Hello,

We make robot tool changers and sell them through dealers to firms that automate their own lines. Our robot half, 180 mm in diameter, is finished. We now need its tool half: the passive side, with its electrical connectors, that stays bolted to a gripper. We expect to sell about 200 a year.

It must carry a 120 kg tool moved at 3 g, together with 842 N m of static tilt, and 1,200 N m of static twist. It must do this with locks at only two of the three stations, 90 and 210 degrees; dealers may add the third later. A worn lock or the electrical connectors must be exchangeable with the tool still bolted on.

The robot half can't change. Its stations lie 52.5 mm from the axis at 90, 210 and 330 degrees. Each is a 50 mm socket, 24 mm deep, with twelve 6 mm balls that close inwards under a 31 mm head; the ring from 31 to 46 mm must stay free for their cage. There are six air seals for 9 mm nozzles, some only 16 mm apart, two signal inserts of 19 poles, a coding pin, and a presence sensor over the 90 degree station. The attached interface drawing gives all positions. Robots may arrive 0.5 mm off centre.

The tool needs an ISO 9409-1-125-6-M10 face, six G1/8 air ports at up to 8 bar (three used at first, with 8 mm hose), and two 19-pole M23 connectors for 24 V DC at 2 A a wire. Someone will tug a cable sideways with 200 N. A parking bracket needs two M5 threads, 20 mm apart, on the rim.

Please keep the distance between tool face and coupling face under 60 mm, and the mass under 4.5 kg. The halls are dusty, with occasional splashes of water.

We turn, mill, grind, weld, cut sheet and print plastics ourselves. Regular suppliers cast, forge, mould, stamp, harden and plate for us.

Regards

The designer's answer:

**What two locks have to hold**

The tool at 3 g pulls with 120 × 3 × 9.81 = 3.5 kN. Over the rim, 90 mm from the axis, that adds 318 N m to the 842 N m of tilt. With two locks the direction of tipping matters. At the worst angle they lie 48 and 84 mm from the tipping edge, and the farther one takes 1,160 N m × 84 / (48² + 84²) = 10.4 kN.

Twist is carried as a pair of side forces. The two locks are 91 mm apart, so each takes 1,200 N m / 91 mm = 13.2 kN. These two forces size the locks.

**A body with a separate tool flange**

One thick disc would have the fewest joints. But the air channels need bores from the tool side, each of which would need a plug, and a nut under a lock could not be held captive. I split the disc into a 38 mm body and a 12 mm tool flange. The flange closes the bores, holds the nuts and carries the ISO pattern. The stack is 50 mm.

Both pieces are aluminium 7075-T6. A steel body alone would weigh over 4 kg and use up nearly the whole mass limit. At 200 a year I cut them from bar and plate, which needs no casting or forging tools.

Six M8 screws on a 76 mm radius join them, with their heads sunk in the coupling face. Tilt and pull put about 842 / (3 × 0.076) + 3,530 / 6 = 4.3 kN on the worst screw. Tightened with 30 N m it clamps with about 30 / (0.2 × 0.008) = 19 kN. Two 8 mm dowels, 152 mm apart, must be able to carry the twist without help from friction: 7.9 kN each, or 157 MPa in shear. The ISO 2338 pins in the model are unhardened and may yield at about that stress; hardened ISO 8734 pins must replace them before release.

**Each lock in two pieces**

The robot half wants a 50 mm outside to centre on and a 31 mm head for its balls, with a free ring between them. Made in one piece, the ball race would face into a gap 7.5 mm wide, too narrow for an ordinary grinding wheel. So a sleeve takes the side load and a boss inside it takes the pull. Both are case-hardening steel 16MnCr5, turned, hardened where they wear, and ground.

The sleeve stands 23 mm high against 10 mm for the nozzles, so it enters first. Its top edge leads in by 0.7 mm a side. Above the face its wall is 2 mm: 13.2 kN over 302 mm² is 44 MPa of mean shear. Below, it screws into the body on M52 × 1.5, is centred by a ground pilot with 0.02 mm of play, and stands on the floor of its seat, 30 mm down.

The boss has a race of 3.2 mm radius for balls of 3 mm radius. They bear at 45 degrees, so each carries 10.4 / 12 / sin 45° = 1.23 kN. I estimate 3.6 GPa of contact pressure, which hardened steel should stand, but it has to be tested.

**A nut that stays behind**

An M12 thread cut in the body would have only the 8 mm floor, two-thirds of a diameter of aluminium, and would wear at each change of lock. Instead the boss's stud runs through the floor into a flange nut. The nut's flange lies in a nest between body and tool flange, and a slot 18.3 mm wide stops its 18 mm hexagon from turning. Boss and sleeve then come out from above with hexagon keys, while the tool stays on.

The stud is tightened with 90 N m. I estimate at least 24 kN of preload after settling, over twice the working pull. It also presses the sleeve down. With the sleeve's own thread adding an estimated 26 kN, the floor holds (24 + 26) × 0.15 = 7.5 kN by friction while no pull unloads it, and at least 5.9 kN under the full 10.4 kN. The thread's wedged flanks must hold the rest of the 13.2 kN.

The boss's hexagon socket would leave the presence sensor looking into a hole. A dished steel plug, pressed into the boss at 90 degrees, gives it a target and can be jacked out with an M4 screw.

**Six air channels without a slanted hole**

Paired nozzles are 16 mm apart, too close for fittings with 13.8 mm release rings and a third port between them. I put three ports on each of two flats, 21 mm apart, which leaves 7.2 mm between rings.

Now four ports lie 13 mm to the side of their nozzles. A slanted drilling from the nozzle's hole would have to lean about 50 degrees, and the hole, 9 mm wide and 17 mm deep, doesn't let a drill lean so far. Upright 12 mm bores from the tool side link them instead. A 22 mm bore does the same for the innermost nozzle, whose port is the deepest at 76 mm, or 8.6 diameters. The middle nozzle meets its port through a plain 5 mm riser. The tool flange shuts the five link bores on nitrile O-rings, squeezed from 1.5 to 1.15 mm.

The nozzles are stainless nipples, screwed in by a hexagon in the bore so that the outside stays smooth for the seals. That 4 mm hexagon is the narrowest part of the nipple, at about 14 mm².

Two straight push-in fittings and one long swivel elbow serve the ports in use; plugs close the others. The elbow and one straight fitting come with a hose; the other fitting is left for the user's own. The elbow's hose turns through 338 degrees before it meets its neighbour.

**An electrical block that lifts out**

Connectors built straight into the body would have their wiring shut in by the tool flange, out of reach while the tool is on. A separate housing, milled from 6061-T6, carries two bought socket inserts on top and two M23 receptacles in front. Each lead of 19 wires is soldered and tested on the bench. Its face insert then passes through the 19 mm wire way and is drawn up into its seat by a ring nut. Each insert has twenty sockets, one of them spare.

The housing sits on two 3 mm dowels and is held by two M3 screws, which are reached between the receptacles. Drawn forward 5 mm, it is free of the dowels and lifts out. Its top lies 0.3 mm below the coupling face, so the robot half bears on the body and not on the block.

With both cables pushed down at 200 N, 56 mm from the back wall, the upper screw sees about 0.9 kN. Tightened with 1.3 N m it clamps with 1.3 / (0.2 × 0.003) = 2.2 kN.

Foam pads above a sheet cover close the wiring cavities, and O-rings seal both kinds of connector.

**Putting it together, and taking it apart**

Nipples and dowels go into the body first. With its tool side up, it takes the link O-rings and the nuts, then the flange and its six screws. Sleeves follow with 200 N m, then bosses, then the sensor target. The wired block is lowered in, pushed back and screwed down. Then the ports are filled, the air is tested for leaks, and the label goes on.

A third lock needs a third nut, so the body must come off its flange. The screws are reached from the coupling face, and the flange can stay on the tool.

**Check against the brief**

- Payload and tilt on two locks: 10.4 kN a lock against an estimated 24 kN of preload. Ball contact and preload are to be tested.
- Twist: open until the dowels are changed to hardened ones. The sleeves' grip relies partly on the thread flanks and is to be tested.
- Exchange with the tool on: met for locks and block.
- Third lock: met, with the body lifted off.
- Arrival 0.5 mm off: met, with a 0.7 mm lead.
- Robot half: stations 52.5 mm out, 50 mm sleeves and 31 mm heads, 23 mm high for 24 mm sockets, are as asked. The ring up to 46 mm is free only from 2 mm above the face; the cage's reach, the sleeves' fit and the other positions must be checked against the interface drawing.
- ISO face, ports and M23 connectors: met, with six M10 on 125 mm, six G1/8 and two of 19 poles.
- 8 bar: fittings are rated for 10; the channels are to be leak-tested.
- 2 A a wire: met; the face contacts are rated for 4 A.
- Cable tug: met by calculation, for a load at the mouths of the receptacles; a long cable plug adds leverage and is to be tested.
- Parking bracket: met, with a pair of M5 threads, 20 mm apart, on each of three lobes.
- Height: met, 50 mm against a limit of 60 mm.
- Mass: about 3.6 kg by estimate, to be weighed.
- Dust and splashes: to be tested. The face sockets, the nipples and the empty lock seat are open whenever the tool is parked; these are the weak spots. A cover for the parked tool and a plug for the empty seat aren't in the model yet and must be added.
- 200 a year: machined and cut parts suit it, but the machine hours are still to be worked out.

design.py (build123d, millimetres) builds the pieces and their assembly, and ends with product, the parts list, where each made piece names the folder of its shop programs. Its other words: bodies: what moves as one, the first standing still; joins: how the copies of a body hold; joints: a tree, each at 0 in the pose drawn; holds_by: the pair that keeps a setting, or hand, or load; lifted: off the floor for this move; cables: drawn only; order: each copy with the way it comes from, and how far; show: about six seconds of the product at work; part_of: the larger machine; yearly: how many are made in a year; spec: the ratings, loads, sizes and flows of such a product; tools: tool points with their payload. Part 1 of 2:

FILE: design.py
"""Tool half of a 180 mm robot tool changer: three lock seats, six air channels, two 19-pole signal paths.

Pieces that sit in the coupling face have z = 0 on that face.
"""
from math import acos, atan2, cos, degrees, radians, sin, tan

from build123d import *


# Body and tool flange
BODY_D, BODY_H, FLANGE_H, EDGE = 180, 38, 12, 0.4
FACE_Z = BODY_H + FLANGE_H
FRONT, LEFT, BACK = 270, 150, 30  # the three flats
FRONT_FLAT, FRONT_LIP, FLANGE_FRONT_FLAT = 75.5, 7, 78
PORT_FLAT, PORT_LIP, FACET, FACET_ANGLE = 74, 12, 83, 17  # the back flat repeats the left one
PORT_FLATS = [(a, PORT_FLAT) for a in (LEFT, BACK)] + [(a + side * FACET_ANGLE, FACET) for a in (LEFT, BACK) for side in (1, -1)]
BOLTS, BOLT_R, BOLT_HOLE, BOLT_BORE = 6, 76, 9, 14
BOLT_D, BOLT_L, BOLT_SINK = 8, 30, 19.5
CODE_AT, CODE_D, CODE_DEPTH = (0, -35), 7, 12  # for a coding pin of the robot half
RACK_D, RACK_Z, RACK_THREAD, RACK_DRILL = 5, (-12, -32), 6.5, 8.5  # for a rack bracket
# The dowels stand 1.5 diameters inside the rim and its facets, each between a lock seat and a screw
DOWEL_D, DOWEL_L, DOWEL_DEPTH, DOWEL_R, DOWEL_ANGLES = 8, 20, 10, 77.5, (229, 71)
DOWEL_TIGHT, DOWEL_SLIP, DOWEL_PILOT, DOWEL_DRILL = DOWEL_D - 0.03, DOWEL_D + 0.05, DOWEL_D - 0.2, 11.5
ISO_R, ISO_THREAD, ISO_RECESS, ISO_DEPTH, ISO_PIN = 62.5, 10, 80, 8, 10  # ISO 9409-1-125-6-M10
NUT_AF, NUT_H, NUT_FLANGE, NUT_RIM, NUT_CONE = 18, 12, 26, 1.8, 20  # ISO 4161 M12
# A lock is changed from the coupling face: its nut's flange lies captive in a nest between body and tool flange, its flats in a slot
NUT_SLOT_L, NUT_SLOT_W, NUT_NEST, NUT_SINK, NUT_NEST_DEPTH = 29, NUT_AF + 0.3, NUT_FLANGE + 0.5, 1, 2.5
HEAD_ROOM, HEAD_ROOM_DEPTH = 7, 2.5
PITCH = {2.5: 0.45, 3: 0.5, 4: 0.7, 5: 0.8, 8: 1.25, 10: 1.5, 12: 1.75}  # ISO 261 coarse

# Locks
LOCK_R, FITTED, EMPTY = 52.5, (90, 210), 330  # the third seat takes the same sleeve, boss and nut
SEATS = (*FITTED, EMPTY)
SEAT_D, SEAT_DEPTH, MOUTH_D, MOUTH_DEPTH = 49, 30, 54, 2
# Tightened with 200 N m, the greased thread wedges the sleeve on its flanks and presses it onto the dry floor with 26 kN or more.
# The stud adds 24 kN, so that floor and flanks hold the side load without slip; the pull goes through the stud
SEAT_THREAD, SEAT_PITCH, SEAT_THREAD_END, SEAT_RELIEF, SEAT_RELIEF_D = 52, 1.5, 9, 3, 52.4
SEAT_CORE, THREAD_ROOT, FLOOR_HOLE, FLOOR_CHAMFER = 50.4, 0.2, 13, 1.2
SLEEVE_D, SLEEVE_H, SLEEVE_BORE, COLLAR_D = 50, 23, 46, MOUTH_D - 0.3
SLEEVE_PILOT, SLEEVE_WELL, SLEEVE_FLOOR = SEAT_D - 0.02, 42, 6
SLEEVE_NECK, SLEEVE_NECK_W, SLEEVE_NECK_R = 49.6, 2.5, 1
DRIVE_AF, DRIVE_PILOT, DRIVE_Z = 17, 17.5, -14  # the sleeve takes an ISO 2936 hexagon key before the boss goes in
BOSS_D, BOSS_H, RECESS_D, RECESS_DEPTH = 31, 23, 20, 5
SOCKET_AF = 14
SOCKET_CORNER, SOCKET_DEPTH, SOCKET_PILOT, SOCKET_DRILL = 0.6, 13, 14.5, 15
# The race cradles twelve 6 mm balls, which bear at 45 degrees with their centres 1 mm outside the head: 3.6 GPa at the rated pull
FLANK_Z, NECK_D, NECK_Z, FOOT_D, RACE_R, RACE_ARC, RACE_RUN_OUT = 18, 27, 10, 28, 3.2, 65, 25
PILOT_D, PILOT_END, STUD_D, STUD_FILLET, STUD_THREAD, STUD_END = 20, 13, 12, 1.5, 30, 49.7
DISH_D, DISH_DEPTH, TARGET_THREAD = 10, 3.5, 4
TARGET_D, TARGET_STEM, TARGET_H = RECESS_D + 0.03, 13, 9  # a light press, ground h6 in an H6 recess, which an M4 screw jacks out

# Air
NIPPLE_D, NIPPLE_H, NIPPLE_BORE, NIPPLE_NOSE, NIPPLE_SEAT = 9, 10, 5, 1.5, 12
PAIR_R, PAIR_HALF, MIDDLE_R, INNER_R = 54.5, 8, 38, 22
NIPPLE_COLLAR, NIPPLE_THREAD, NIPPLE_PITCH, NIPPLE_END = 1.5, 10, 1, 13
NIPPLE_NECK, NIPPLE_NECK_W, SEAL_BORE, SEAL_LEAD = 8.6, 1.5, 10.2, 0.25  # the O-ring lies in the thread's relief
NIPPLE_NECK_Z = -NIPPLE_COLLAR - NIPPLE_NECK_W
NIPPLE_KEY, NIPPLE_PILOT, NIPPLE_TAP, NIPPLE_DRILL = 4, 4.1, 14.5, 17
PORT_D, PORT_PITCH, PORT_CORE, PORT_TAP = 9.728, 0.907, 8.8, 7.5  # ISO 228 G1/8
PORT_Z, PORT_SPACING = -28, 21
RISER_D, PORT_PAST = 5, 2
# Where a nipple stands beside its port's drilling, a bore from the tool side links the two; the tool flange shuts it on an O-ring
LINK_D, LINK_BESIDE, CENTRE_LINK_D, LINK_DEPTH, LINK_CORD, LINK_LAND, LINK_SEAL_DEPTH = 12, 14, 22, 22, 1.5, 2, 1.15
FITTING_D, FITTING_L, FITTING_THREAD, FITTING_BORE, RING_D, RING_H = 13, 17.5, 6, 5, 13.8, 2.5
ELBOW_OUT, ELBOW_L, ELBOW_ANGLE, STEM_L = 34, 27, 33, 20
HOSE_D = 8
HOSE_BORE, HOSE_GRIP, CLAW_AT, CLAW_BITE = 5.5, 14, 6, 0.3
# Centre lines beyond the fittings: out from the axis toward the back flat, along that flat, above the face
LONG_HOSE = [(108, 63, 0), (108, 83, 13), (108, 96, 27), (108, 101, 42), (108, 98, 62)]
SHORT_HOSE = [(119, -30, -27), (135, -42, -16), (147, -53, -4), (155, -60, 8), (158, -64, 19)]

# Electrical block
# Its wings, top plate and label lie below the coupling face, so that the robot half bears on the body and not on the block
BLOCK_W, BLOCK_BACK, TOP_W, TOP_BACK, TOP_R, TOP_T, TOP_SINK, POCKET_LEAD = 60, -50, 43, -42.5, 2.6, 1.9, 0.3, 0.3
DECK_Z = -TOP_SINK - TOP_T
PLAY, TOP_PLAY, CUT_PLAY = 0.1, 0.15, 0.3  # a side: housing and bought parts, top plate, laser-cut pieces
WELL_W, WELL_BACK, WELL_R, POCKET_DEPTH, HOUSING_H = 41, -51.5, 4.3, FRONT_LIP + 0.3, 36.5
CAVITY_FRONT, CAVITY_SIDE, CAVITY_R, CAVITY_ROOF = -68.5, 23, 6.5, -13
# The block sits on two dowels in the well's back wall; its screws lie between the side connectors, in reach with the tool bolted on
BLOCK_SCREWS, BLOCK_SCREW_D, BLOCK_SCREW_L = [(0, -18), (0, -25.5)], 3, 30  # x and z
BLOCK_HOLE, BLOCK_BORE, BLOCK_SINK, BLOCK_TAP, BLOCK_DRILL = 3.4, 6, 9, 7, 8.5
BLOCK_PINS, BLOCK_PIN_D, BLOCK_PIN_L, BLOCK_PIN_DEPTH, BLOCK_PIN_SOCKET = [(5, -15), (-5, -32)], 3, 10, 6.5, 4  # x and z
BLOCK_PIN_TIGHT, BLOCK_PIN_SLIP, BLOCK_PIN_PILOT, REAM_ROOM = BLOCK_PIN_D - 0.02, BLOCK_PIN_D + 0.02, BLOCK_PIN_D - 0.2, 0.6
BLOCK_DRAW = 5  # drawn forward so far, the block is off its dowels and lifts out
COVER_SCREWS = [(0, -72.4), (0, -46.1), (-26.6, -64.5), (26.6, -64.5)]
COVER_T, COVER_SCREW_D, COVER_SCREW_L, COVER_HOLE, COVER_TAP, COVER_DRILL = 1.21, 3, 5, 3.6, 5, 6
GASKET_T, REBATE_W, REBATE_DEPTH = 1.5, 1.5, 1  # closed-cell foam, squeezed by a third
LABEL_W, LABEL_L, LABEL_T, LABEL_R, LABEL_Y = 16, 12, 0.1, 2, -80.5
FACE_AT = [(-11.5, -55), (11.5, -55)]
SHELL_D, SHELL_H, SHELL_BORE, SLOT_W, SLOT_DEPTH, SLOT_ANGLES = 17, 10, 13.2, 1.2, 1.2, (20, 72)
TOP_HOLE = SHELL_D + 2 * TOP_PLAY
# The shell is the ring nut of the insert, which comes from below: a bored seat centres it, and two ears on its flange clock it in a slot
SHELL_THREAD, SHELL_PITCH, SHELL_TAP, SHELL_RUN_OUT = 15, 1, 5, 6.5
INSERT_SEAT, INSERT_LEAD, INSERT_THREAD_Z = 15, 0.3, (4.5, -3)
INSERT_PILOT, INSERT_GROOVE, INSERT_GROOVE_W, INSERT_GROOVE_Z = INSERT_SEAT - 0.04, 13.4, 1.4, -5.3
INSERT_FLANGE, INSERT_EAR, INSERT_FLANGE_Z, INSERT_BACK = 16.4, 5, -8, -9.5
KEY_SLOT = INSERT_FLANGE + 0.1
INSERT_D, INSERT_H, SOCKET_D, SOCKET_RINGS = 13, 9.5, 1.3, [(5.5, 13, 90), (2.9, 7, 270)]
SOCKET_TOP, SOCKET_TAIL, SOCKET_MOUTH, CONTACT_TIGHT, WIRE_D, WIRE_BEND, WIRE_TURN_Y = 8, -12, 1.6, 0.04, 1, 3, -63.7
SIDE_X, SIDE_Z = (-15.5, 15.5), -24
M23_D, M23_L, M23_BARREL, M23_NECK, M23_THREAD_L, M23_BORE = 23, 23, 22, 20, 8, 20  # M23 x 1 flange receptacle
M23_FLANGE, M23_FLANGE_T, M23_HOLES, M23_SCREW_D, M23_SCREW_L = 25, 2.5, 19.8, 2.5, 6
M23_SPIGOT, M23_SPIGOT_L, M23_TAP, M23_DRILL = 19, 2, 4.3, 5.1  # the screw holes end inside the wall
WIRE_WAY_L = 20  # the spigot's bore runs on into the cavity, and lets a wired face insert pass
PIN_TIP = 21
PIN_INSERT_D, PIN_INSERT_L, PIN_TAIL, PIN_BARREL, PIN_INSERT_BARB = 17, 13, -5, 0.3, 0.4
PIN_INSERT_FACE = PIN_INSERT_L - M23_SPIGOT_L


def polar(r, angle, beside=0):
    a = radians(angle)
    return r * cos(a) - beside * sin(a), r * sin(a) + beside * cos(a)


def way(angle):
    return Vector(*polar(1, angle), 0)


def port(flat, beside):
    """A port's mouth, with z pointing out of its flat and x along it."""
    return Plane((*polar(PORT_FLAT, flat, beside), PORT_Z), x_dir=way(flat + 90), z_dir=way(flat))


PAIRS = [(flat, side) for flat in (LEFT, BACK) for side in (1, -1)]
NIPPLE_AT = [polar(PAIR_R, flat, side * PAIR_HALF) for flat, side in PAIRS] + [polar(r, LEFT) for r in (MIDDLE_R, INNER_R)]
# Each flat has three ports; the innermost nipple is fed from the middle of the back flat
PORTS = [port(flat, side * PORT_SPACING) for flat, side in PAIRS] + [port(flat, 0) for flat in (LEFT, BACK)]
PORT_DEPTHS = [PORT_FLAT - r + PORT_PAST for r in (*[PAIR_R] * len(PAIRS), MIDDLE_R, 0)]
STRAIGHT_PORTS, ELBOW_PORT, PLUGGED_PORTS = (0, 3), 2, (1, 4, 5)
RISER_AT = polar(MIDDLE_R, LEFT)
LINK_AT, CENTRE_LINK_AT = [polar(PAIR_R, flat, side * LINK_BESIDE) for flat, side in PAIRS], polar(INNER_R / 2, LEFT)
LINKS = [(LINK_D, LINK_AT), (CENTRE_LINK_D, [CENTRE_LINK_AT])]
# Each lobe has its pair of rack threads
RACK_HOLES = [Plane((*polar(BODY_D / 2, a), z), z_dir=way(a)) for a in SEATS for z in RACK_Z]
SEAT_AT = [polar(LOCK_R, a) for a in SEATS]
BOLT_AT = [polar(BOLT_R, k * 360 / BOLTS) for k in range(BOLTS)]
DOWEL_AT = [polar(DOWEL_R, a) for a in DOWEL_ANGLES]
ISO_AT = [polar(ISO_R, k * 60) for k in range(6)]
ISO_PIN_AT = polar(ISO_R, FRONT)
M23_CORNERS = [(i * M23_HOLES / 2, j * M23_HOLES / 2) for i in (-1, 1) for j in (-1, 1)]
SOCKET_AT = [polar(r, first + k * 360 / count) for r, count, first in SOCKET_RINGS for k in range(count)]
# M23 19-pole pattern, by pin number
PIN_AT = {n: polar(6, 90 + 30 * n) for n in range(1, 13)} | {n: polar(3, 90 + 60 * (n - 12)) for n in range(13, 19)} | {19: (0, 0)}
POWER_PINS = (6, 12, 19)
SIGNAL_PINS = [n for n in PIN_AT if n not in POWER_PINS]

# Half sections: radius, height and, where a corner is rounded, its radius
COLLAR_Z = 0.3 - MOUTH_DEPTH
SLEEVE_THREAD_Z = (COLLAR_Z - SLEEVE_NECK_W, -SEAT_THREAD_END - 2)
SLEEVE_TOP = [(SLEEVE_D / 2 - 0.7, SLEEVE_H), (SLEEVE_D / 2, SLEEVE_H - 2), (SLEEVE_D / 2, 0.8), (SLEEVE_D / 2 + 0.8, 0),
              (COLLAR_D / 2 - EDGE, 0), (COLLAR_D / 2, -EDGE), (COLLAR_D / 2, COLLAR_Z)]
SLEEVE_FOOT = [(SEAT_THREAD / 2, SLEEVE_THREAD_Z[1] + 1.5), (SLEEVE_PILOT / 2, SLEEVE_THREAD_Z[1]), (SLEEVE_PILOT / 2, 1 - SEAT_DEPTH),
               (SLEEVE_PILOT / 2 - 1, -SEAT_DEPTH)]
SLEEVE_INSIDE = [(SLEEVE_BORE / 2 + 0.4, SLEEVE_H), (SLEEVE_BORE / 2, SLEEVE_H - 1.5), (SLEEVE_BORE / 2, 2), (SLEEVE_WELL / 2, 0),
                 (SLEEVE_WELL / 2, -SLEEVE_FLOOR, 1), (PILOT_D / 2 + 0.8, -SLEEVE_FLOOR), (PILOT_D / 2, -SLEEVE_FLOOR - 0.8),
                 (PILOT_D / 2, DRIVE_Z, 0.5), (DRIVE_PILOT / 2, DRIVE_Z), (DRIVE_PILOT / 2, -SEAT_DEPTH)]
BOSS_PILOT = PILOT_D - 0.04
BOSS_HEAD = [(BOSS_D / 2 - 1, BOSS_H), (BOSS_D / 2, BOSS_H - 2), (BOSS_D / 2, FLANK_Z)]
BOSS_GROOVE = [(NECK_D / 2, FLANK_Z - (BOSS_D - NECK_D) / 2 / tan(radians(RACE_ARC)), RACE_R), (NECK_D / 2, NECK_Z, RACE_R),
               (FOOT_D / 2, NECK_Z - (FOOT_D - NECK_D) / 2 / tan(radians(RACE_RUN_OUT)))]
BOSS_TAIL = [(FOOT_D / 2, -SLEEVE_FLOOR), (BOSS_PILOT / 2, -SLEEVE_FLOOR, 0.5), (BOSS_PILOT / 2, 0.6 - PILOT_END),
             (BOSS_PILOT / 2 - 0.6, -PILOT_END), (STUD_D / 2, -PILOT_END, STUD_FILLET), (STUD_D / 2, 1.1 - STUD_END), (STUD_D / 2 - 1.1, -STUD_END)]
BOSS_RECESS = [(RECESS_D / 2 + 0.3, BOSS_H), (RECESS_D / 2, BOSS_H - 0.3), (RECESS_D / 2, BOSS_H - RECESS_DEPTH, 0.5),
               (SOCKET_PILOT / 2, BOSS_H - RECESS_DEPTH)]
TARGET_OUTSIDE = [(TARGET_D / 2, 0), (TARGET_D / 2, 1 - RECESS_DEPTH), (TARGET_D / 2 - 0.6, -RECESS_DEPTH),
                  (TARGET_STEM / 2, -RECESS_DEPTH, 0.5), (TARGET_STEM / 2, 0.5 - TARGET_H), (TARGET_STEM / 2 - 0.5, -TARGET_H)]
TARGET_DISH = [(RECESS_D / 2 - 0.5, 0), (DISH_D / 2, -DISH_DEPTH), (TARGET_THREAD / 2, -DISH_DEPTH)]
NIPPLE_FIT = NIPPLE_SEAT - 0.08
NIPPLE_TOP = [(NIPPLE_BORE / 2, NIPPLE_H), (NIPPLE_D / 2, NIPPLE_H, NIPPLE_NOSE), (NIPPLE_D / 2, 0, 0.5), (NIPPLE_FIT / 2 - 0.3, 0),
              (NIPPLE_FIT / 2, -0.3)]
NIPPLE_TIP = [(NIPPLE_THREAD / 2, 0.7 - NIPPLE_END), (NIPPLE_THREAD / 2 - 0.7, -NIPPLE_END)]
SHELL_TOP = [(SHELL_BORE / 2, SHELL_H), (SHELL_D / 2, SHELL_H, 1), (SHELL_D / 2, DECK_Z)]
SHELL_CORE = SHELL_THREAD - SHELL_PITCH
SHELL_STEP = [(SHELL_CORE / 2, SHELL_RUN_OUT), (SHELL_BORE / 2, SHELL_RUN_OUT + EDGE)]


def outline(points, plane=Plane.XY):
    """A polygon whose corners are rounded where they carry a third number."""
    with BuildSketch(plane) as sketch:
        with BuildLine():
            Polyline(*[p[:2] for p in points], close=True)
        make_face()
        for x, y, radius in (p for p in points if len(p) == 3):
            fillet(sketch.vertices().sort_by_distance((x, y, 0))[0], radius)
    return sketch.sketch


def section(points):
    return outline(points, Plane.XZ)


def bore(points):
    """The room of a stepped hole."""
    with BuildPart() as room:
        revolve(section([(0, points[0][1]), *points] + [(0, points[-1][1])] * (points[-1][0] > 0)), Axis.Z)
    return room.part


def point_length(d):
    """Length of a 118 degree drill point."""
    return d / 2 / tan(radians(59))


def drill_end(d, depth):
    return [(d / 2, -depth), (0, -depth - point_length(d))]


def mouth_of(d):
    return [(d / 2 + EDGE, 0), (d / 2, -EDGE)]


def tapped(d, thread, depth, core=None):
    core = core or d - PITCH[d]
    return bore([(d / 2, 0), (d / 2, -thread), (core / 2, -thread), *drill_end(core, depth)])


def reamed(d, depth):
    """A hole for one of the block's dowels."""
    return bore([*mouth_of(d), (d / 2, -depth), (BLOCK_PIN_PILOT / 2, -depth), *drill_end(BLOCK_PIN_PILOT, depth + REAM_ROOM)])


def seat(thread_d):
    """A lock seat: collar recess, M52 x 1.5, its relief, the pilot bore, and the hole for the boss's stud."""
    relief_end = -SEAT_THREAD_END - SEAT_RELIEF
    return bore([*mouth_of(MOUTH_D), (MOUTH_D / 2, -MOUTH_DEPTH), (thread_d / 2, -MOUTH_DEPTH), (thread_d / 2, -SEAT_THREAD_END),
                 (SEAT_RELIEF_D / 2, -SEAT_THREAD_END), (SEAT_RELIEF_D / 2, relief_end), (SEAT_D / 2, relief_end), (SEAT_D / 2, -SEAT_DEPTH),
                 (FLOOR_HOLE / 2 + FLOOR_CHAMFER, -SEAT_DEPTH), (FLOOR_HOLE / 2, -SEAT_DEPTH - FLOOR_CHAMFER), (FLOOR_HOLE / 2, -BODY_H)])


def thread_turn():
    """One turn of the seat thread's 60 degree groove."""
    inner, outer, root = SEAT_CORE / 2 - 0.1, SEAT_THREAD / 2, THREAD_ROOT / 2
    flank = root + (outer - inner) * tan(radians(30))
    with BuildPart() as turn:
        with BuildLine() as lead:
            Helix(SEAT_PITCH, SEAT_PITCH, outer)
        sweep(section([(inner, -flank), (outer, -root), (outer, root), (inner, flank)]), lead.wire(), is_frenet=True)
    return turn.part


def tee(nose_w, shoulder_y, radius, front, play=0, back=TOP_BACK):
    """Corners of the electrical block's plan: full width in front, a narrower nose behind."""
    wing, nose = BLOCK_W / 2 - play, nose_w / 2 - play
    right = [(wing, front), (wing, shoulder_y - play, radius - play), (nose, shoulder_y - play, radius + play), (nose, back, radius - play)]
    return right + [(-x, *rest) for x, *rest in reversed(right)]


def inside_rim(points):
    with BuildSketch() as sketch:
        add(outline(points))
        Circle(BODY_D / 2, mode=Mode.INTERSECT)
    return sketch.sketch


def flange_plan():
    with BuildSketch() as sketch:
        Circle(BODY_D / 2)
        for angle, flat in ((FRONT, FLANGE_FRONT_FLAT), *PORT_FLATS):
            with PolarLocations(flat, 1, angle):
                Rectangle(BODY_D, BODY_D, align=(Align.MIN, Align.CENTER), mode=Mode.SUBTRACT)
    return sketch.sketch


def nut_slot():
    with BuildSketch() as sketch:
        with Locations((LOCK_R, 0)):
            SlotOverall(NUT_SLOT_L, NUT_SLOT_W, rotation=90)
    return sketch.sketch


def housing_plan():
    return inside_rim(tee(TOP_W, BLOCK_BACK, TOP_R, -BODY_D, PLAY))


def well_plan(front=-FRONT_FLAT, play=PLAY, back=TOP_BACK):
    return outline(tee(WELL_W, WELL_BACK, WELL_R, front, play, back))


def head_slot(x, y):
    """Room in the tool flange for a cover screw's head while the block is drawn forward."""
    with BuildSketch() as sketch:
        with Locations((x, y - BLOCK_DRAW / 2)):
            SlotCenterToCenter(BLOCK_DRAW, HEAD_ROOM, rotation=90)
    return sketch.sketch


def key_slot(x, y):
    """The slot that takes a face insert's flange."""
    front = CAVITY_FRONT + KEY_SLOT / 2
    with BuildSketch() as sketch:
        with Locations((x, (y + front) / 2)):
            SlotCenterToCenter(y - front, KEY_SLOT, rotation=90)
    return sketch.sketch


def cavity_plan(side, margin=0):
    """The left or right wiring cavity: the key slot, widened outward in front, where a face insert is stood up."""
    (x, y), rear, radius = FACE_AT[1], KEY_SLOT / 2 + margin, CAVITY_R + margin
    inner, outer, front = x - rear, CAVITY_SIDE + margin, CAVITY_FRONT - margin
    axis, corner = Vector(x, y), Vector(outer - radius, front + radius)
    apart = corner - axis
    normal = way(degrees(atan2(apart.Y, apart.X) + acos((rear - radius) / apart.length)))
    with BuildSketch() as sketch:
        with BuildLine():
            Line((inner, front + radius), (inner, y))
            RadiusArc((inner, y), axis + normal * rear, rear)
            Line(axis + normal * rear, corner + normal * radius)
            RadiusArc(corner + normal * radius, (outer - radius, front), radius)
            Line((outer - radius, front), (inner + radius, front))
            RadiusArc((inner + radius, front), (inner, front + radius), radius)
        make_face()
        if side < 0:
            mirror(about=Plane.YZ, mode=Mode.REPLACE)
    return sketch.sketch


def socket_plan(across):
    with BuildSketch() as sketch:
        RegularPolygon(across / 2, 6, major_radius=False)
        fillet(sketch.vertices(), SOCKET_CORNER)
    return sketch.sketch


def wall_spots(y, places, facing=-1):
    """Places (x, z) on an upright wall, with z pointing out of it."""
    return [Plane((x, y, z), x_dir=(1, 0, 0), z_dir=(0, facing, 0)) for x, z in places]


SIDE_WALL = wall_spots(-FRONT_FLAT, [(x, SIDE_Z) for x in SIDE_X])
UNDER = Rot(180, 0, 0)
UP = (Align.CENTER, Align.CENTER, Align.MIN)
DOWN = (Align.CENTER, Align.CENTER, Align.MAX)


def make_body():
    with BuildPart() as body:
        Cylinder(BODY_D / 2, BODY_H, align=DOWN)
        chamfer(body.edges().filter_by(GeomType.CIRCLE), EDGE)
        # Three flats, each under a lip of the coupling face; the port flats end in facets
        for angle, flat, lip in ((FRONT, FRONT_FLAT, FRONT_LIP), *[(*cut, PORT_LIP) for cut in PORT_FLATS]):
            with Locations(Rot(0, 0, angle) * Pos(flat, 0, -lip)):
                Box(BODY_D, BODY_D, BODY_H, align=(Align.MIN, Align.CENTER, Align.MAX), mode=Mode.SUBTRACT)
        # Pocket and well for the electrical block, with a lead-in
        extrude(outline(tee(TOP_W, BLOCK_BACK, TOP_R, -BODY_D)), POCKET_DEPTH, dir=(0, 0, -1), mode=Mode.SUBTRACT)
        loft([outline(tee(TOP_W, BLOCK_BACK, TOP_R, -BODY_D, -out, TOP_BACK + out), Plane.XY.offset(out - POCKET_LEAD)) for out in (0, 1)],
             mode=Mode.SUBTRACT)
        extrude(well_plan(-BODY_D, 0), BODY_H, dir=(0, 0, -1), mode=Mode.SUBTRACT)
        with Locations(*wall_spots(TOP_BACK, BLOCK_SCREWS)):
            add(tapped(BLOCK_SCREW_D, BLOCK_TAP, BLOCK_DRILL), mode=Mode.SUBTRACT)
        with Locations(*wall_spots(TOP_BACK, BLOCK_PINS)):
            add(reamed(BLOCK_PIN_TIGHT, BLOCK_PIN_DEPTH), mode=Mode.SUBTRACT)
        with Locations(*[polar(LOCK_R, a) for a in FITTED]):
            add(seat(SEAT_THREAD), mode=Mode.SUBTRACT)
        with Locations(polar(LOCK_R, EMPTY)):
            add(seat(SEAT_CORE), mode=Mode.SUBTRACT)
            with Locations(*[(0, 0, -k * SEAT_PITCH) for k in range(2, 2 + round(SEAT_THREAD_END / SEAT_PITCH))]):
                add(thread_turn(), mode=Mode.SUBTRACT)
        with Locations(*[(*at, -BODY_H) for at in SEAT_AT]):
            Cylinder(NUT_NEST / 2, NUT_SINK, align=UP, mode=Mode.SUBTRACT)
        with Locations(*BOLT_AT):
            add(bore([*mouth_of(BOLT_BORE), (BOLT_BORE / 2, -BOLT_SINK)]), mode=Mode.SUBTRACT)
            Hole(BOLT_HOLE / 2)
        with Locations(CODE_AT):
            add(bore(mouth_of(CODE_D) + drill_end(CODE_D, CODE_DEPTH)), mode=Mode.SUBTRACT)
        with Locations(*[Pos(x, y, -BODY_H) * UNDER for x, y in DOWEL_AT]):
            add(bore([*mouth_of(DOWEL_TIGHT), (DOWEL_TIGHT / 2, -DOWEL_DEPTH), (DOWEL_PILOT / 2, -DOWEL_DEPTH),
                      *drill_end(DOWEL_PILOT, DOWEL_DRILL)]), mode=Mode.SUBTRACT)
        with Locations(*RACK_HOLES):
            add(tapped(RACK_D, RACK_THREAD, RACK_DRILL), mode=Mode.SUBTRACT)
        # Air: nipple seats, ports and the upright bores between them
        core = (NIPPLE_THREAD - NIPPLE_PITCH) / 2
        with Locations(*NIPPLE_AT):
            add(bore([*mouth_of(NIPPLE_SEAT), (NIPPLE_SEAT / 2, -NIPPLE_COLLAR), (SEAL_BORE / 2 + SEAL_LEAD, -NIPPLE_COLLAR),
                      (SEAL_BORE / 2, -NIPPLE_COLLAR - SEAL_LEAD), (SEAL_BORE / 2, NIPPLE_NECK_Z), (NIPPLE_THREAD / 2, NIPPLE_NECK_Z),
                      (NIPPLE_THREAD / 2, -NIPPLE_TAP), (core, -NIPPLE_TAP), (core, -NIPPLE_DRILL)]), mode=Mode.SUBTRACT)
        for mouth, depth in zip(PORTS, PORT_DEPTHS):
            with Locations(mouth):
                add(tapped(PORT_D, PORT_TAP, depth, PORT_CORE), mode=Mode.SUBTRACT)
        with Locations(RISER_AT):
            add(bore([(RISER_D / 2, 0), *drill_end(RISER_D, -PORT_Z)]), mode=Mode.SUBTRACT)
        for d, places in LINKS:
            with Locations(*[Pos(*at, -BODY_H) * UNDER for at in places]):
                CounterBoreHole(d / 2, d / 2 + LINK_LAND, LINK_SEAL_DEPTH, LINK_DEPTH)
    return body.part


def make_tool_flange():
    """z = 0 on the face that meets the body."""
    with BuildPart() as flange:
        extrude(flange_plan(), -FLANGE_H)
        chamfer(flange.edges().filter_by(Plane.XY), EDGE)
        with Locations(Pos(0, 0, -FLANGE_H) * UNDER):
            add(bore([*mouth_of(ISO_RECESS), (ISO_RECESS / 2, -ISO_DEPTH)]), mode=Mode.SUBTRACT)
        for places, d in ((BOLT_AT, BOLT_D), (ISO_AT, ISO_THREAD)):
            with Locations(*places):
                Hole(d / 2)
        with BuildSketch():
            for angle in SEATS:
                add(nut_slot(), rotation=angle)
        extrude(amount=-FLANGE_H, mode=Mode.SUBTRACT)
        with Locations(*SEAT_AT):
            Hole(NUT_NEST / 2, NUT_NEST_DEPTH)
        with Locations(Pos(*ISO_PIN_AT, -FLANGE_H) * UNDER):
            add(bore([*mouth_of(ISO_PIN), (ISO_PIN / 2, -FLANGE_H)]), mode=Mode.SUBTRACT)
        with Locations(*DOWEL_AT):
            add(bore([*mouth_of(DOWEL_SLIP), (DOWEL_SLIP / 2, -FLANGE_H)]), mode=Mode.SUBTRACT)
        for at in COVER_SCREWS:
            extrude(head_slot(*at), HEAD_ROOM_DEPTH, dir=(0, 0, -1), mode=Mode.SUBTRACT)
    return flange.part


def make_locking_sleeve():
    neck = [(SLEEVE_NECK / 2, COLLAR_Z, SLEEVE_NECK_R), (SLEEVE_NECK / 2, SLEEVE_THREAD_Z[0], SLEEVE_NECK_R), (SEAT_THREAD / 2, SLEEVE_THREAD_Z[0])]
    with BuildPart() as sleeve:
        revolve(section(SLEEVE_TOP + neck + SLEEVE_FOOT + SLEEVE_INSIDE[::-1]), Axis.Z)
        extrude(socket_plan(DRIVE_AF), -SEAT_DEPTH, mode=Mode.SUBTRACT)
    return sleeve.part


def make_locking_boss():
    with BuildPart() as boss:
        inside = BOSS_RECESS + drill_end(SOCKET_PILOT, SOCKET_DRILL - BOSS_H)
        revolve(section(BOSS_HEAD + BOSS_GROOVE + BOSS_TAIL + [(0, -STUD_END)] + inside[::-1]), Axis.Z)
        extrude(Pos(0, 0, BOSS_H) * socket_plan(SOCKET_AF), -SOCKET_DEPTH, mode=Mode.SUBTRACT)
    return boss.part


def make_sensor_target():
    """Dished plug, z = 0 on its rim. A screw in its thread jacks it out."""
    with BuildPart() as target:
        revolve(section(TARGET_OUTSIDE + [(TARGET_THREAD / 2, -TARGET_H)] + TARGET_DISH[::-1]), Axis.Z)
    return target.part


def make_air_nipple():
    neck = [(NIPPLE_FIT / 2, -NIPPLE_COLLAR), (NIPPLE_NECK / 2, -NIPPLE_COLLAR), (NIPPLE_NECK / 2, NIPPLE_NECK_Z), (NIPPLE_THREAD / 2, NIPPLE_NECK_Z)]
    with BuildPart() as nipple:
        revolve(section([(0, NIPPLE_H), *NIPPLE_TOP[1:], *neck, *NIPPLE_TIP, (0, -NIPPLE_END)]), Axis.Z)
        add(bore([(NIPPLE_BORE / 2, NIPPLE_H), *drill_end(NIPPLE_BORE, 0)]), mode=Mode.SUBTRACT)
        with BuildSketch():
            RegularPolygon(NIPPLE_KEY / 2, 6, major_radius=False)
            Circle(NIPPLE_PILOT / 2)
        extrude(amount=-NIPPLE_END, mode=Mode.SUBTRACT)
    return nipple.part


def make_electrical_housing():
    with BuildPart() as housing:
        extrude(housing_plan(), FRONT_LIP, dir=(0, 0, -1))
        extrude(well_plan(), HOUSING_H, dir=(0, 0, -1))
        Box(BLOCK_W, 2 * BODY_D, TOP_SINK, align=DOWN, mode=Mode.SUBTRACT)
        Box(TOP_W, 2 * BODY_D, -DECK_Z, align=DOWN, mode=Mode.SUBTRACT)
        # A cavity for each lead; its walls stand 1.9 mm or more from the bare contacts
        for side, at in zip((-1, 1), FACE_AT):
            extrude(Pos(0, 0, INSERT_FLANGE_Z) * key_slot(*at), HOUSING_H, dir=(0, 0, -1), mode=Mode.SUBTRACT)
            extrude(Pos(0, 0, CAVITY_ROOF) * cavity_plan(side), HOUSING_H, dir=(0, 0, -1), mode=Mode.SUBTRACT)
            extrude(Pos(0, 0, -HOUSING_H) * cavity_plan(side, REBATE_W), REBATE_DEPTH, dir=(0, 0, 1), mode=Mode.SUBTRACT)
        with Locations(*FACE_AT):
            add(bore([(INSERT_SEAT / 2, 0), (INSERT_SEAT / 2, INSERT_FLANGE_Z + INSERT_LEAD), (INSERT_SEAT / 2 + INSERT_LEAD, INSERT_FLANGE_Z)]),
                mode=Mode.SUBTRACT)
        with Locations(*SIDE_WALL):
            add(bore([*mouth_of(M23_SPIGOT), (M23_SPIGOT / 2, -WIRE_WAY_L)]), mode=Mode.SUBTRACT)
            with Locations(*M23_CORNERS):
                add(tapped(M23_SCREW_D, M23_TAP, M23_DRILL), mode=Mode.SUBTRACT)
        # The block screws run through the web between the cavities
        with Locations(*wall_spots(-FRONT_FLAT, BLOCK_SCREWS)):
            add(bore([(BLOCK_BORE / 2, 0), (BLOCK_BORE / 2, -BLOCK_SINK)]), mode=Mode.SUBTRACT)
            Hole(BLOCK_HOLE / 2)
        with Locations(*wall_spots(TOP_BACK, BLOCK_PINS, 1)):
            add(reamed(BLOCK_PIN_SLIP, BLOCK_PIN_SOCKET), mode=Mode.SUBTRACT)
        with Locations(*[Pos(x, y, -HOUSING_H) * UNDER for x, y in COVER_SCREWS]):
            add(tapped(COVER_SCREW_D, COVER_TAP, COVER_DRILL), mode=Mode.SUBTRACT)
    return housing.part


def make_top_plate():
    x, y, radius = TOP_W / 2 - TOP_PLAY, TOP_BACK - TOP_PLAY, TOP_R - TOP_PLAY
    with BuildPart() as plate:
        extrude(inside_rim([(x, -BODY_D), (x, y, radius), (-x, y, radius), (-x, -BODY_D)]), TOP_T, dir=(0, 0, 1))
        with Locations(*FACE_AT):
            Hole(TOP_HOLE / 2)
    return plate.part


def make_wiring_cover():
    with BuildPart() as cover:
        extrude(well_plan(play=CUT_PLAY, back=TOP_BACK - CUT_PLAY), COVER_T, dir=(0, 0, 1))
        with Locations(*COVER_SCREWS):
            Hole(COVER_HOLE / 2)
    return cover.part


def make_cover_gasket():
    """A pad that seals a cavity at its rim and keeps the wires off the cover; the left one is turned over."""
    with BuildPart() as gasket:
        extrude(cavity_plan(1, REBATE_W - CUT_PLAY), GASKET_T, dir=(0, 0, 1))
    return gasket.part


def make_label():
    with BuildPart() as label:
        with BuildSketch():
            RectangleRounded(LABEL_W, LABEL_L, LABEL_R)
        extrude(amount=LABEL_T)
    return label.part


def make_face_shell():
    nut = [(SHELL_THREAD / 2, DECK_Z), (SHELL_THREAD / 2, SHELL_TAP), (SHELL_CORE / 2, SHELL_TAP)]
    with BuildPart() as shell:
        revolve(section(SHELL_TOP + nut + SHELL_STEP), Axis.Z)
        with Locations((0, 0, SHELL_H)):
            Box(2 * SHELL_D, SLOT_W, SLOT_DEPTH, align=DOWN, mode=Mode.SUBTRACT)
    return shell.part


# Bought parts

def make_face_insert():
    """Rear-mounting insert: nose, thread for the shell, pilot with the O-ring's groove, and a flange with two ears."""
    r, pilot, flange, (top, foot) = INSERT_D / 2, INSERT_PILOT / 2, INSERT_FLANGE / 2, INSERT_THREAD_Z
    upper, lower = INSERT_GROOVE_Z + INSERT_GROOVE_W / 2, INSERT_GROOVE_Z - INSERT_GROOVE_W / 2
    with BuildPart() as insert:
        revolve(section([(0, INSERT_H), (r, INSERT_H), (r, top), (SHELL_CORE / 2, top), (SHELL_THREAD / 2, top - SHELL_PITCH / 2),
                         (SHELL_THREAD / 2, foot), (pilot, foot), (pilot, upper), (INSERT_GROOVE / 2, upper), (INSERT_GROOVE / 2, lower),
                         (pilot, lower), (pilot, INSERT_FLANGE_Z), (flange, INSERT_FLANGE_Z), (flange, INSERT_BACK), (0, INSERT_BACK)]), Axis.Z)
        with Locations((0, 0, INSERT_BACK)):
            Box(INSERT_FLANGE, INSERT_EAR, INSERT_FLANGE_Z - INSERT_BACK, align=(Align.CENTER, Align.MAX, Align.MIN))
        with Locations(*[(*at, INSERT_H) for at in SOCKET_AT]):
            CounterSinkHole(SOCKET_D / 2, SOCKET_MOUTH / 2, counter_sink_angle=60)
    return insert.part


def contact_tail(r, back, end):
    return [(r, back), (r + 0.15, back), (r + 0.15, back - 0.6), (r, back - 0.6), (r, end), (0.4, end), (0.4, end + 1.5), (0, end + 1.5)]


def make_socket_contact():
    """Its bell mouth leads in a pin of 0.8 mm."""
    r = (SOCKET_D + CONTACT_TIGHT) / 2
    with BuildPart() as socket:
        revolve(section([(0, SOCKET_TOP - 7), (0.4, SOCKET_TOP - 7), (0.4, SOCKET_TOP - 0.5), (r - 0.1, SOCKET_TOP), (r - 0.05, SOCKET_TOP),
                         (r - 0.05, INSERT_BACK + 4.5), (r, INSERT_BACK + 4), *contact_tail(r, INSERT_BACK, SOCKET_TAIL)]), Axis.Z)
    return socket.part


def insert_barb(r):
    """The barb by which an M23 insert clips into its shell."""
    return [(r, 3), (r + PIN_INSERT_BARB, 1), (r, 1)]


def make_side_shell():
    """z = 0 on the back of its flange; the M23 x 1 at its mouth takes the coupling nut of the tool's cable."""
    thread_z, stop = M23_L - M23_THREAD_L, PIN_INSERT_FACE
    spigot, nest = (M23_SPIGOT - PLAY) / 2, (PIN_INSERT_D + PLAY) / 2
    with BuildPart() as shell:
        with BuildSketch():
            RectangleRounded(M23_FLANGE, M23_FLANGE, 2.5)
            with Locations(*M23_CORNERS):
                Circle(2.8 / 2, mode=Mode.SUBTRACT)
        extrude(amount=M23_FLANGE_T)
        add(bore([(M23_D / 2 - 0.7, M23_L), (M23_D / 2, M23_L - 0.7), (M23_D / 2, thread_z + 0.7), (M23_BARREL / 2 - 0.2, thread_z),
                  (M23_BARREL / 2 - 0.2, thread_z - 1), (M23_BARREL / 2, thread_z - 1), (M23_BARREL / 2, 7.5), (M23_NECK / 2, 6.5),
                  (M23_NECK / 2, 0), (spigot, 0), (spigot, 0.2 - M23_SPIGOT_L)]))
        add(bore([(M23_BORE / 2 + 0.3, M23_L), (M23_BORE / 2, M23_L - 0.3), (M23_BORE / 2, stop + 1), (nest - 0.7, stop + 1),
                  (nest - 0.7, stop), (nest, stop), *insert_barb(nest), (nest, -M23_SPIGOT_L)]), mode=Mode.SUBTRACT)
        revolve(section([(10.4, 0), (11.8, 0), (11.8, 0.8), (10.4, 0.8)]), Axis.Z, mode=Mode.SUBTRACT)
        with Locations((0, nest, stop)):
            Box(1.5, 1.4, 4, align=DOWN)
    return shell.part


def make_side_insert():
    r = PIN_INSERT_D / 2
    with BuildPart() as insert:
        revolve(section([(0, PIN_INSERT_FACE), (r, PIN_INSERT_FACE), *insert_barb(r), (r, -M23_SPIGOT_L), (0, -M23_SPIGOT_L)]), Axis.Z)
        with Locations((0, r, PIN_INSERT_FACE)):
            Box(1.6, 1.5, 4.2, align=DOWN, mode=Mode.SUBTRACT)
        for numbers, d in ((SIGNAL_PINS, 1), (POWER_PINS, 1.5)):
            with Locations(*[PIN_AT[n] for n in numbers]):
                Hole(d / 2 + PIN_BARREL)
    return insert.part


def make_pin(d):
    r = (d + CONTACT_TIGHT) / 2 + PIN_BARREL
    with BuildPart() as pin:
        revolve(section([(0, PIN_TIP), (d / 4, PIN_TIP), (d / 2, PIN_TIP - d / 2), (d / 2, PIN_INSERT_FACE),
                         (r, PIN_INSERT_FACE - 0.5), *contact_tail(r, -M23_SPIGOT_L, PIN_TAIL)]), Axis.Z)
    return pin.part


# G1/8 stud with the groove for its seal; z = 0 on the sealing face
PORT_STUD = [(PORT_D / 2 - 0.6, -FITTING_THREAD), (PORT_D / 2, 0.6 - FITTING_THREAD), (PORT_D / 2, 0.8), (6.15, 0.8), (6.15, 0), (FITTING_D / 2, 0)]
RING_BARB = [(4.7, 0), (4.7, -3), (5.2, -3), (4.7, -4.5)]
SWIVEL = [(4, STEM_L), (4, STEM_L + 4), (4.6, STEM_L + 4), (4, STEM_L + 7)]


def hose_socket(mouth):
    """A push-in bore from the collet's claw, which bites the hose, down to the hose's stop."""
    r, z = HOSE_D / 2, mouth - CLAW_AT
    return [(r, z), (r - CLAW_BITE, z - 1), (r - CLAW_BITE, z - 3), (r, z - 3), (r, mouth - HOSE_GRIP)]


def make_straight_fitting():
    r, hose_end = FITTING_D / 2, FITTING_L - HOSE_GRIP
    with BuildPart() as fitting:
        revolve(section([*PORT_STUD, (r, FITTING_L - 3.5), (r - 0.8, FITTING_L - 2.7), (r - 0.8, FITTING_L),
                         *[(x + 0.03, FITTING_L + z) for x, z in RING_BARB], (HOSE_D / 2, FITTING_L + RING_BARB[-1][1]),
                         *hose_socket(FITTING_L), (0, hose_end), (0, -FITTING_THREAD)]), Axis.Z)
        with BuildSketch():
            RegularPolygon(FITTING_BORE / 2, 6, major_radius=False)
        extrude(amount=FITTING_L, both=True, mode=Mode.SUBTRACT)
    return fitting.part


def make_release_ring():
    with BuildPart() as ring:
        revolve(section([(HOSE_D / 2 + PLAY, RING_BARB[-1][1]), *RING_BARB[::-1], (RING_D / 2, 0, 0.5), (RING_D / 2, RING_H, 1),
                         (HOSE_D / 2 + PLAY, RING_H)]), Axis.Z)
    return ring.part


def make_port_plug():
    with BuildPart() as plug:
        revolve(section([*PORT_STUD, (FITTING_D / 2, 3, 0.6), (0, 3), (0, -FITTING_THREAD)]), Axis.Z)
        with BuildSketch(Plane.XY.offset(3)):
            RegularPolygon(2.5, 6, major_radius=False)
        extrude(amount=-5, mode=Mode.SUBTRACT)
    return plug.part


def make_elbow_stem():
    with BuildPart() as stem:
        revolve(section([*PORT_STUD, (FITTING_D / 2, 2), (5.5, 2), (5.5, STEM_L), *SWIVEL, (0, SWIVEL[-1][1]), (0, -FITTING_THREAD)]), Axis.Z)
        with BuildSketch(Plane.XY.offset(2)):
            RegularPolygon(FITTING_D / 2, 6, major_radius=False)
        extrude(amount=STEM_L - 3)
        Hole(FITTING_BORE / 2)
    return stem.part


def make_elbow_head():
    """Swivels about z on its stem; the outlet points along x."""
    r, outlet = FITTING_D / 2, Plane((0, 0, ELBOW_OUT), z_dir=(1, 0, 0))
    with BuildPart() as head:
        revolve(section([(0, STEM_L), (r + 0.5, STEM_L), (r + 0.5, ELBOW_OUT + r + 2, 1.5), (0, ELBOW_OUT + r + 2)]), Axis.Z)
        with Locations(outlet):
            add(bore([(RING_D / 2, ELBOW_L), (RING_D / 2, ELBOW_L - 1.2), (r - 1, ELBOW_L - 1.2), (r - 1, ELBOW_L - 2), (r, ELBOW_L - 2.5), (r, 0)]))
            add(bore([(HOSE_D / 2, ELBOW_L), *hose_socket(ELBOW_L), (FITTING_BORE / 2, ELBOW_L - HOSE_GRIP), (FITTING_BORE / 2, 0)]),
                mode=Mode.SUBTRACT)
        add(bore([*[(x + 0.03, z) for x, z in SWIVEL], (3, SWIVEL[-1][1]), (3, ELBOW_OUT + 3)]), mode=Mode.SUBTRACT)
    return head.part


def make_hose(seat, points):
    """Polyurethane hose, from its end in the fitting along z."""
    through = [seat.to_local_coords(Vector(*polar(out, BACK, beside), z)) for out, beside, z in points]
    straight = (0, 0, HOSE_GRIP + RING_H + 1)
    with BuildPart() as hose:
        with BuildLine() as centre:
            Line((0, 0, 0), straight)
            Spline(straight, *through, tangents=[(0, 0, 1), (through[-1] - through[-2]).normalized()])
        with BuildSketch():
            Circle(HOSE_D / 2)
            Circle(HOSE_BORE / 2, mode=Mode.SUBTRACT)
        sweep(path=centre.wire())
    return hose.part


def make_screw(d, length, head_d, head_h, key, crown):
    with BuildPart() as screw:
        revolve(section([(0, head_h), (head_d / 2, head_h, crown), (head_d / 2, 0), (d / 2, 0), (d / 2, d / 10 - length), (0.4 * d, -length), (0, -length)]), Axis.Z)
        with BuildSketch(Plane.XY.offset(head_h)):
            RegularPolygon(key / 2, 6, major_radius=False)
        extrude(amount=-0.55 * head_h, mode=Mode.SUBTRACT)
    return screw.part


def make_nut():
    """Flange nut, z = 0 on its bearing face."""
    r, cone_top = STUD_D / 2, NUT_RIM + (NUT_FLANGE - STUD_D) / 2 * tan(radians(NUT_CONE))
    with BuildPart() as nut:
        with BuildSketch():
            RegularPolygon(NUT_AF / 2, 6, major_radius=False)
        extrude(amount=NUT_H)
        revolve(section([(r, 0), (11, 0), (11, NUT_H - 1.5), (8.5, NUT_H), (r, NUT_H)]), Axis.Z, mode=Mode.INTERSECT)
        revolve(section([(r, 0), (NUT_FLANGE / 2, 0), (NUT_FLANGE / 2, NUT_RIM), (r, cone_top)]), Axis.Z)
    return nut.part


def make_dowel(d, length):
    with BuildPart() as dowel:
        Cylinder(d / 2, length, align=UP)
        chamfer(dowel.edges().filter_by(GeomType.CIRCLE), 0.08 * d)
    return dowel.part


def make_o_ring(inside, cord):
    with BuildPart() as ring:
        Torus((inside + cord) / 2, cord / 2)
    return ring.part

FACE = Pos(0, 0, FACE_Z)
LOCKS = [FACE * Pos(*polar(LOCK_R, a)) for a in FITTED]
NIPPLES = [FACE * Pos(*at) for at in NIPPLE_AT]
MOUTHS = [FACE * mouth.location for mouth in PORTS]
FACE_SEATS = [FACE * Pos(*at) for at in FACE_AT]
SIDE_SEATS = [FACE * wall.location for wall in SIDE_WALL]
LINK_RING, CENTRE_RING = (d + 2 * (LINK_LAND - LINK_CORD) for d, _ in LINKS)
ELBOW = PORTS[ELBOW_PORT].location * Rot(0, 0, ELBOW_ANGLE)
LONG_HOSE_SEAT = Plane(ELBOW * Pos(ELBOW_L - HOSE_GRIP, 0, ELBOW_OUT) * Rot(0, 90, 0))
SHORT_HOSE_SEAT = PORTS[STRAIGHT_PORTS[1]].offset(FITTING_L - HOSE_GRIP)

if __name__ == "__main__":
    sleeve, boss, nut, nipple = make_locking_sleeve(), make_locking_boss(), make_nut(), make_air_nipple()
    dowel, block_dowel = make_dowel(DOWEL_D, DOWEL_L), make_dowel(BLOCK_PIN_D, BLOCK_PIN_L)
    gasket, link_seal = make_cover_gasket(), make_o_ring(LINK_RING, LINK_CORD)
    face_shell, face_insert, socket = make_face_shell(), make_face_insert(), make_socket_contact()
    side_shell, side_insert, signal_pin, power_pin = make_side_shell(), make_side_insert(), make_pin(1), make_pin(1.5)
    fitting, release_ring, port_plug = make_straight_fitting(), make_release_ring(), make_port_plug()
    nipple_seal, port_seal, face_seal, side_seal = make_o_ring(8.5, 1), make_o_ring(10, 1), make_o_ring(13, 1), make_o_ring(21, 1)
    bolt = make_screw(BOLT_D, BOLT_L, 13, 8, 6, 0.8)
    block_screw = make_screw(BLOCK_SCREW_D, BLOCK_SCREW_L, 5.5, 3, 2.5, 0.3)
    cover_screw = make_screw(COVER_SCREW_D, COVER_SCREW_L, 5.7, 1.65, 2, 1.4)
    shell_screw = make_screw(M23_SCREW_D, M23_SCREW_L, 4.5, 2.5, 2, 0.3)
    assembly = Compound(children=[
        FACE * make_body(),  # Body-1
        Pos(0, 0, FLANGE_H) * make_tool_flange(),  # Tool flange-1
        *[FACE * Pos(*at, -BOLT_SINK) * bolt for at in BOLT_AT],  # Mounting screw
        *[Pos(*at, FLANGE_H + DOWEL_DEPTH - DOWEL_L) * dowel for at in DOWEL_AT],  # Dowel
        *[place * sleeve for place in LOCKS],  # Locking sleeve
        *[place * boss for place in LOCKS],  # Locking boss
        *[place * Pos(0, 0, NUT_SINK - BODY_H) * UNDER * nut for place in LOCKS],  # Boss nut
        LOCKS[0] * Pos(0, 0, BOSS_H) * make_sensor_target(),  # Sensor target-1
        *[place * nipple for place in NIPPLES],  # Air nipple
        *[place * Pos(0, 0, NIPPLE_NECK_Z + NIPPLE_NECK_W / 2) * nipple_seal for place in NIPPLES],  # Nipple O-ring
        *[Pos(*at, FLANGE_H + LINK_SEAL_DEPTH / 2) * link_seal for at in LINK_AT],  # Link O-ring
        Pos(*CENTRE_LINK_AT, FLANGE_H + LINK_SEAL_DEPTH / 2) * make_o_ring(CENTRE_RING, LINK_CORD),  # Centre O-ring-1
        *[place * Pos(0, 0, 0.4) * port_seal for place in MOUTHS],  # Port O-ring
        *[MOUTHS[k] * fitting for k in STRAIGHT_PORTS],  # Straight fitting
        *[MOUTHS[k] * Pos(0, 0, FITTING_L) * release_ring for k in STRAIGHT_PORTS],  # Release ring
        *[MOUTHS[k] * port_plug for k in PLUGGED_PORTS],  # Port plug
        MOUTHS[ELBOW_PORT] * make_elbow_stem(),  # Elbow stem-1
        FACE * ELBOW * make_elbow_head(),  # Elbow head-1
        FACE * LONG_HOSE_SEAT.location * make_hose(LONG_HOSE_SEAT, LONG_HOSE),  # Long hose-1
        FACE * SHORT_HOSE_SEAT.location * make_hose(SHORT_HOSE_SEAT, SHORT_HOSE),  # Short hose-1
        FACE * make_electrical_housing(),  # Electrical housing-1
        FACE * Pos(0, 0, DECK_Z) * make_top_plate(),  # Top plate-1
        FACE * Pos(0, LABEL_Y, -TOP_SINK) * make_label(),  # Label-1
        FACE * Pos(0, 0, GASKET_T - HOUSING_H) * Rot(0, 180, 0) * gasket,  # Cover gasket-1
        FACE * Pos(0, 0, -HOUSING_H) * gasket,  # Cover gasket-2
        FACE * Pos(0, 0, -HOUSING_H - COVER_T) * make_wiring_cover(),  # Wiring cover-1
        *[FACE * Pos(*at, -HOUSING_H - COVER_T) * UNDER * cover_screw for at in COVER_SCREWS],  # Cover screw
        *[FACE * wall.location * block_dowel for wall in wall_spots(TOP_BACK + BLOCK_PIN_DEPTH, BLOCK_PINS)],  # Block dowel
        *[FACE * wall.location * block_screw for wall in wall_spots(BLOCK_SINK - FRONT_FLAT, BLOCK_SCREWS)],  # Block screw
        *[place * Rot(0, 0, a) * face_shell for place, a in zip(FACE_SEATS, SLOT_ANGLES)],  # Face shell
        *[place * face_insert for place in FACE_SEATS],  # Face insert
        *[place * Pos(0, 0, INSERT_GROOVE_Z) * face_seal for place in FACE_SEATS],  # Face O-ring
        *[place * Pos(*at) * socket for place in FACE_SEATS for at in SOCKET_AT],  # Socket contact
        *[place * side_shell for place in SIDE_SEATS],  # Side shell
        *[place * side_insert for place in SIDE_SEATS],  # Side insert
        *[place * Pos(0, 0, 0.4) * side_seal for place in SIDE_SEATS],  # Side O-ring
        *[place * Pos(*PIN_AT[n]) * signal_pin for place in SIDE_SEATS for n in SIGNAL_PINS],  # Signal pin
        *[place * Pos(*PIN_AT[n]) * power_pin for place in SIDE_SEATS for n in POWER_PINS],  # Power pin
        *[place * Pos(*at, M23_FLANGE_T) * shell_screw for place in SIDE_SEATS for at in M23_CORNERS],  # Shell screw
    ])


def copies(name, count, lot=0):
    return [f"{name}-{lot * count + k + 1}" for k in range(count)]


def thread(male, d, pitch, z0, z1, at=(0, 0)):
    return {"male": male, "d": d, "pitch": pitch, "from": [*at, z0], "to": [*at, z1]}


def spot(place, x=0, y=0, z=0):
    return list((place * Pos(x, y, z)).position)


def put(names, come_from, travel):
    return {"put": names, "from": list(come_from), "travel": travel}


def sealed(group, parts, seal, out):
    """Steps for a part that takes its O-ring on the bench and is then screwed in."""
    return [{"group": group, "steps": [{"put": parts}, put([seal], -Vector(out), 15)]}, put(["@" + group], out, 40)]


def link_wire(face_seat, side, pin, socket_at):
    """Down from the socket to the pin's height, forward through the cavity, and across to the pin inside the wire way."""
    start, end = spot(face_seat, *socket_at, SOCKET_TAIL), spot(side, *PIN_AT[pin], PIN_TAIL)
    x, y, z = start[0], start[1], end[2]
    route = [(start, BELOW), ([x, y, z + WIRE_BEND], BELOW), ([x, y - WIRE_BEND, z], AHEAD),
             ([x, WIRE_TURN_Y, z], AHEAD), (end, AHEAD)]
    return {"d": WIRE_D, "finish": "red plastic" if pin in POWER_PINS else "white plastic", "through": [["tool half", *step] for step in route]}


def lock_pull(angle):
    """Newtons on the harder-loaded lock when the rated tilt and the payload at 3 g tip the tool over the rim at that angle."""
    levers = [BODY_D / 2 - LOCK_R * cos(radians(angle - a)) for a in FITTED]
    return (TILT + 3 * 9.81 * PAYLOAD * BODY_D / 2) * max(levers) / sum(lever ** 2 for lever in levers)


ABOVE, BELOW, AHEAD = (0, 0, 1), (0, 0, -1), (0, -1, 0)
# The pin that each socket is wired to; one socket of the twenty is spare
WIRING = [6, 5, 4, 3, 2, 1, None, 12, 11, 10, 9, 8, 7, 18, 17, 16, 15, 19, 14, 13]
PORT_THREAD = [thread(True, PORT_D, PORT_PITCH, 0, -FITTING_THREAD)]
SOCKET_INSERT = "rear-mounting circular connector insert M15 x 1 with 20 gold-plated solder sockets, 4 A"
RECEPTACLE = "M23 connector, receptacle with 25 mm square flange and 19 gold-plated solder pins, 100 V, 8 and 10 A"
STRAIGHT_FITTING = "push-in fitting G1/8 for 8 mm hose, 10 bar"
ELBOW_FITTING = "long swivel elbow push-in fitting G1/8 for 8 mm hose, 10 bar"
HOSE = {"bought": "polyurethane air hose 8 x 5.5, 10 bar", "material": "TPU", "finish": "#0b3a1c plastic"}
ANODISED = "#161618 anodised"
PAYLOAD, TILT, TWIST = 120, 842_000, 1_200_000
# Newtons on each of the two fitted locks: the pull in the worst direction, and the side load from twist
LOCK_PULL = round(max(lock_pull(angle) for angle in range(360)))
LOCK_SHEAR = round(TWIST / (2 * LOCK_R * sin(radians(60))))

product = {
    "name": "Robot tool changer, tool half, 180 mm",
    "yearly": 200,
    "part_of": "robot tool changer",
    "pieces": {
        "Body": {"folder": "body", "material": "aluminium 7075-T6", "finish": ANODISED,
                 "threads": [thread(False, SEAT_THREAD, SEAT_PITCH, -MOUTH_DEPTH, -SEAT_THREAD_END, at) for at in SEAT_AT]
                 + [thread(False, NIPPLE_THREAD, NIPPLE_PITCH, NIPPLE_NECK_Z, -NIPPLE_TAP, at) for at in NIPPLE_AT]},
        "Tool flange": {"folder": "tool_flange", "material": "aluminium 7075-T6", "finish": ANODISED},
        # Above the coupling face, sleeve and boss are case-hardened to 60 HRC; their cores, and the stud, quench to 31 HRC or more
        "Locking sleeve": {"folder": "locking_sleeve", "material": "case-hardening steel 16MnCr5", "finish": "#48483c steel", "inside": "blackened steel",
                           "threads": [thread(True, SEAT_THREAD, SEAT_PITCH, *SLEEVE_THREAD_Z)]},
        "Locking boss": {"folder": "locking_boss", "material": "case-hardening steel 16MnCr5", "finish": "#403e39 blackened steel",
                         "threads": [thread(True, STUD_D, PITCH[STUD_D], -STUD_THREAD, -STUD_END)]},
        "Sensor target": {"folder": "sensor_target", "material": "free-cutting steel 11SMnPb30", "finish": "#403e39 blackened steel"},
        "Air nipple": {"folder": "air_nipple", "material": "stainless steel 303", "finish": "stainless steel",
                       "threads": [thread(True, NIPPLE_THREAD, NIPPLE_PITCH, NIPPLE_NECK_Z, -NIPPLE_END)]},
        "Electrical housing": {"folder": "electrical_housing", "material": "aluminium 6061-T6", "finish": ANODISED},
        "Top plate": {"folder": "top_plate", "material": "aluminium 5052-H32", "finish": "#0a0a0c anodised"},
        "Label": {"folder": "label", "material": "PET", "finish": "white plastic"},
        "Wiring cover": {"folder": "wiring_cover", "material": "aluminium 5052-H32", "finish": ANODISED},
        "Cover gasket": {"folder": "cover_gasket", "material": "foam", "finish": "black rubber"},
        "Face shell": {"folder": "face_shell", "material": "brass C360", "finish": "nickel",
                       "threads": [thread(False, SHELL_THREAD, SHELL_PITCH, DECK_Z, SHELL_TAP)]},
        "Face insert": {"bought": SOCKET_INSERT, "material": "PBT-GF30", "finish": "#b5a574 plastic", "grams": 3.8,
                        "threads": [thread(True, SHELL_THREAD, SHELL_PITCH, *INSERT_THREAD_Z)]},
        "Socket contact": {"bought": SOCKET_INSERT, "material": "phosphor bronze", "finish": "gold", "grams": 0.19},
        "Side shell": {"bought": RECEPTACLE, "material": "brass C360", "finish": "#7d7a64 nickel", "grams": 25},
        "Side insert": {"bought": RECEPTACLE, "material": "PBT-GF30", "finish": "#8a6a30 plastic", "grams": 2.8},
        "Signal pin": {"bought": RECEPTACLE, "material": "brass C360", "finish": "gold", "grams": 0.3},
        "Power pin": {"bought": RECEPTACLE, "material": "brass C360", "finish": "gold", "grams": 0.6},
        "Straight fitting": {"bought": STRAIGHT_FITTING, "material": "brass C360", "finish": "nickel", "grams": 15, "threads": PORT_THREAD},
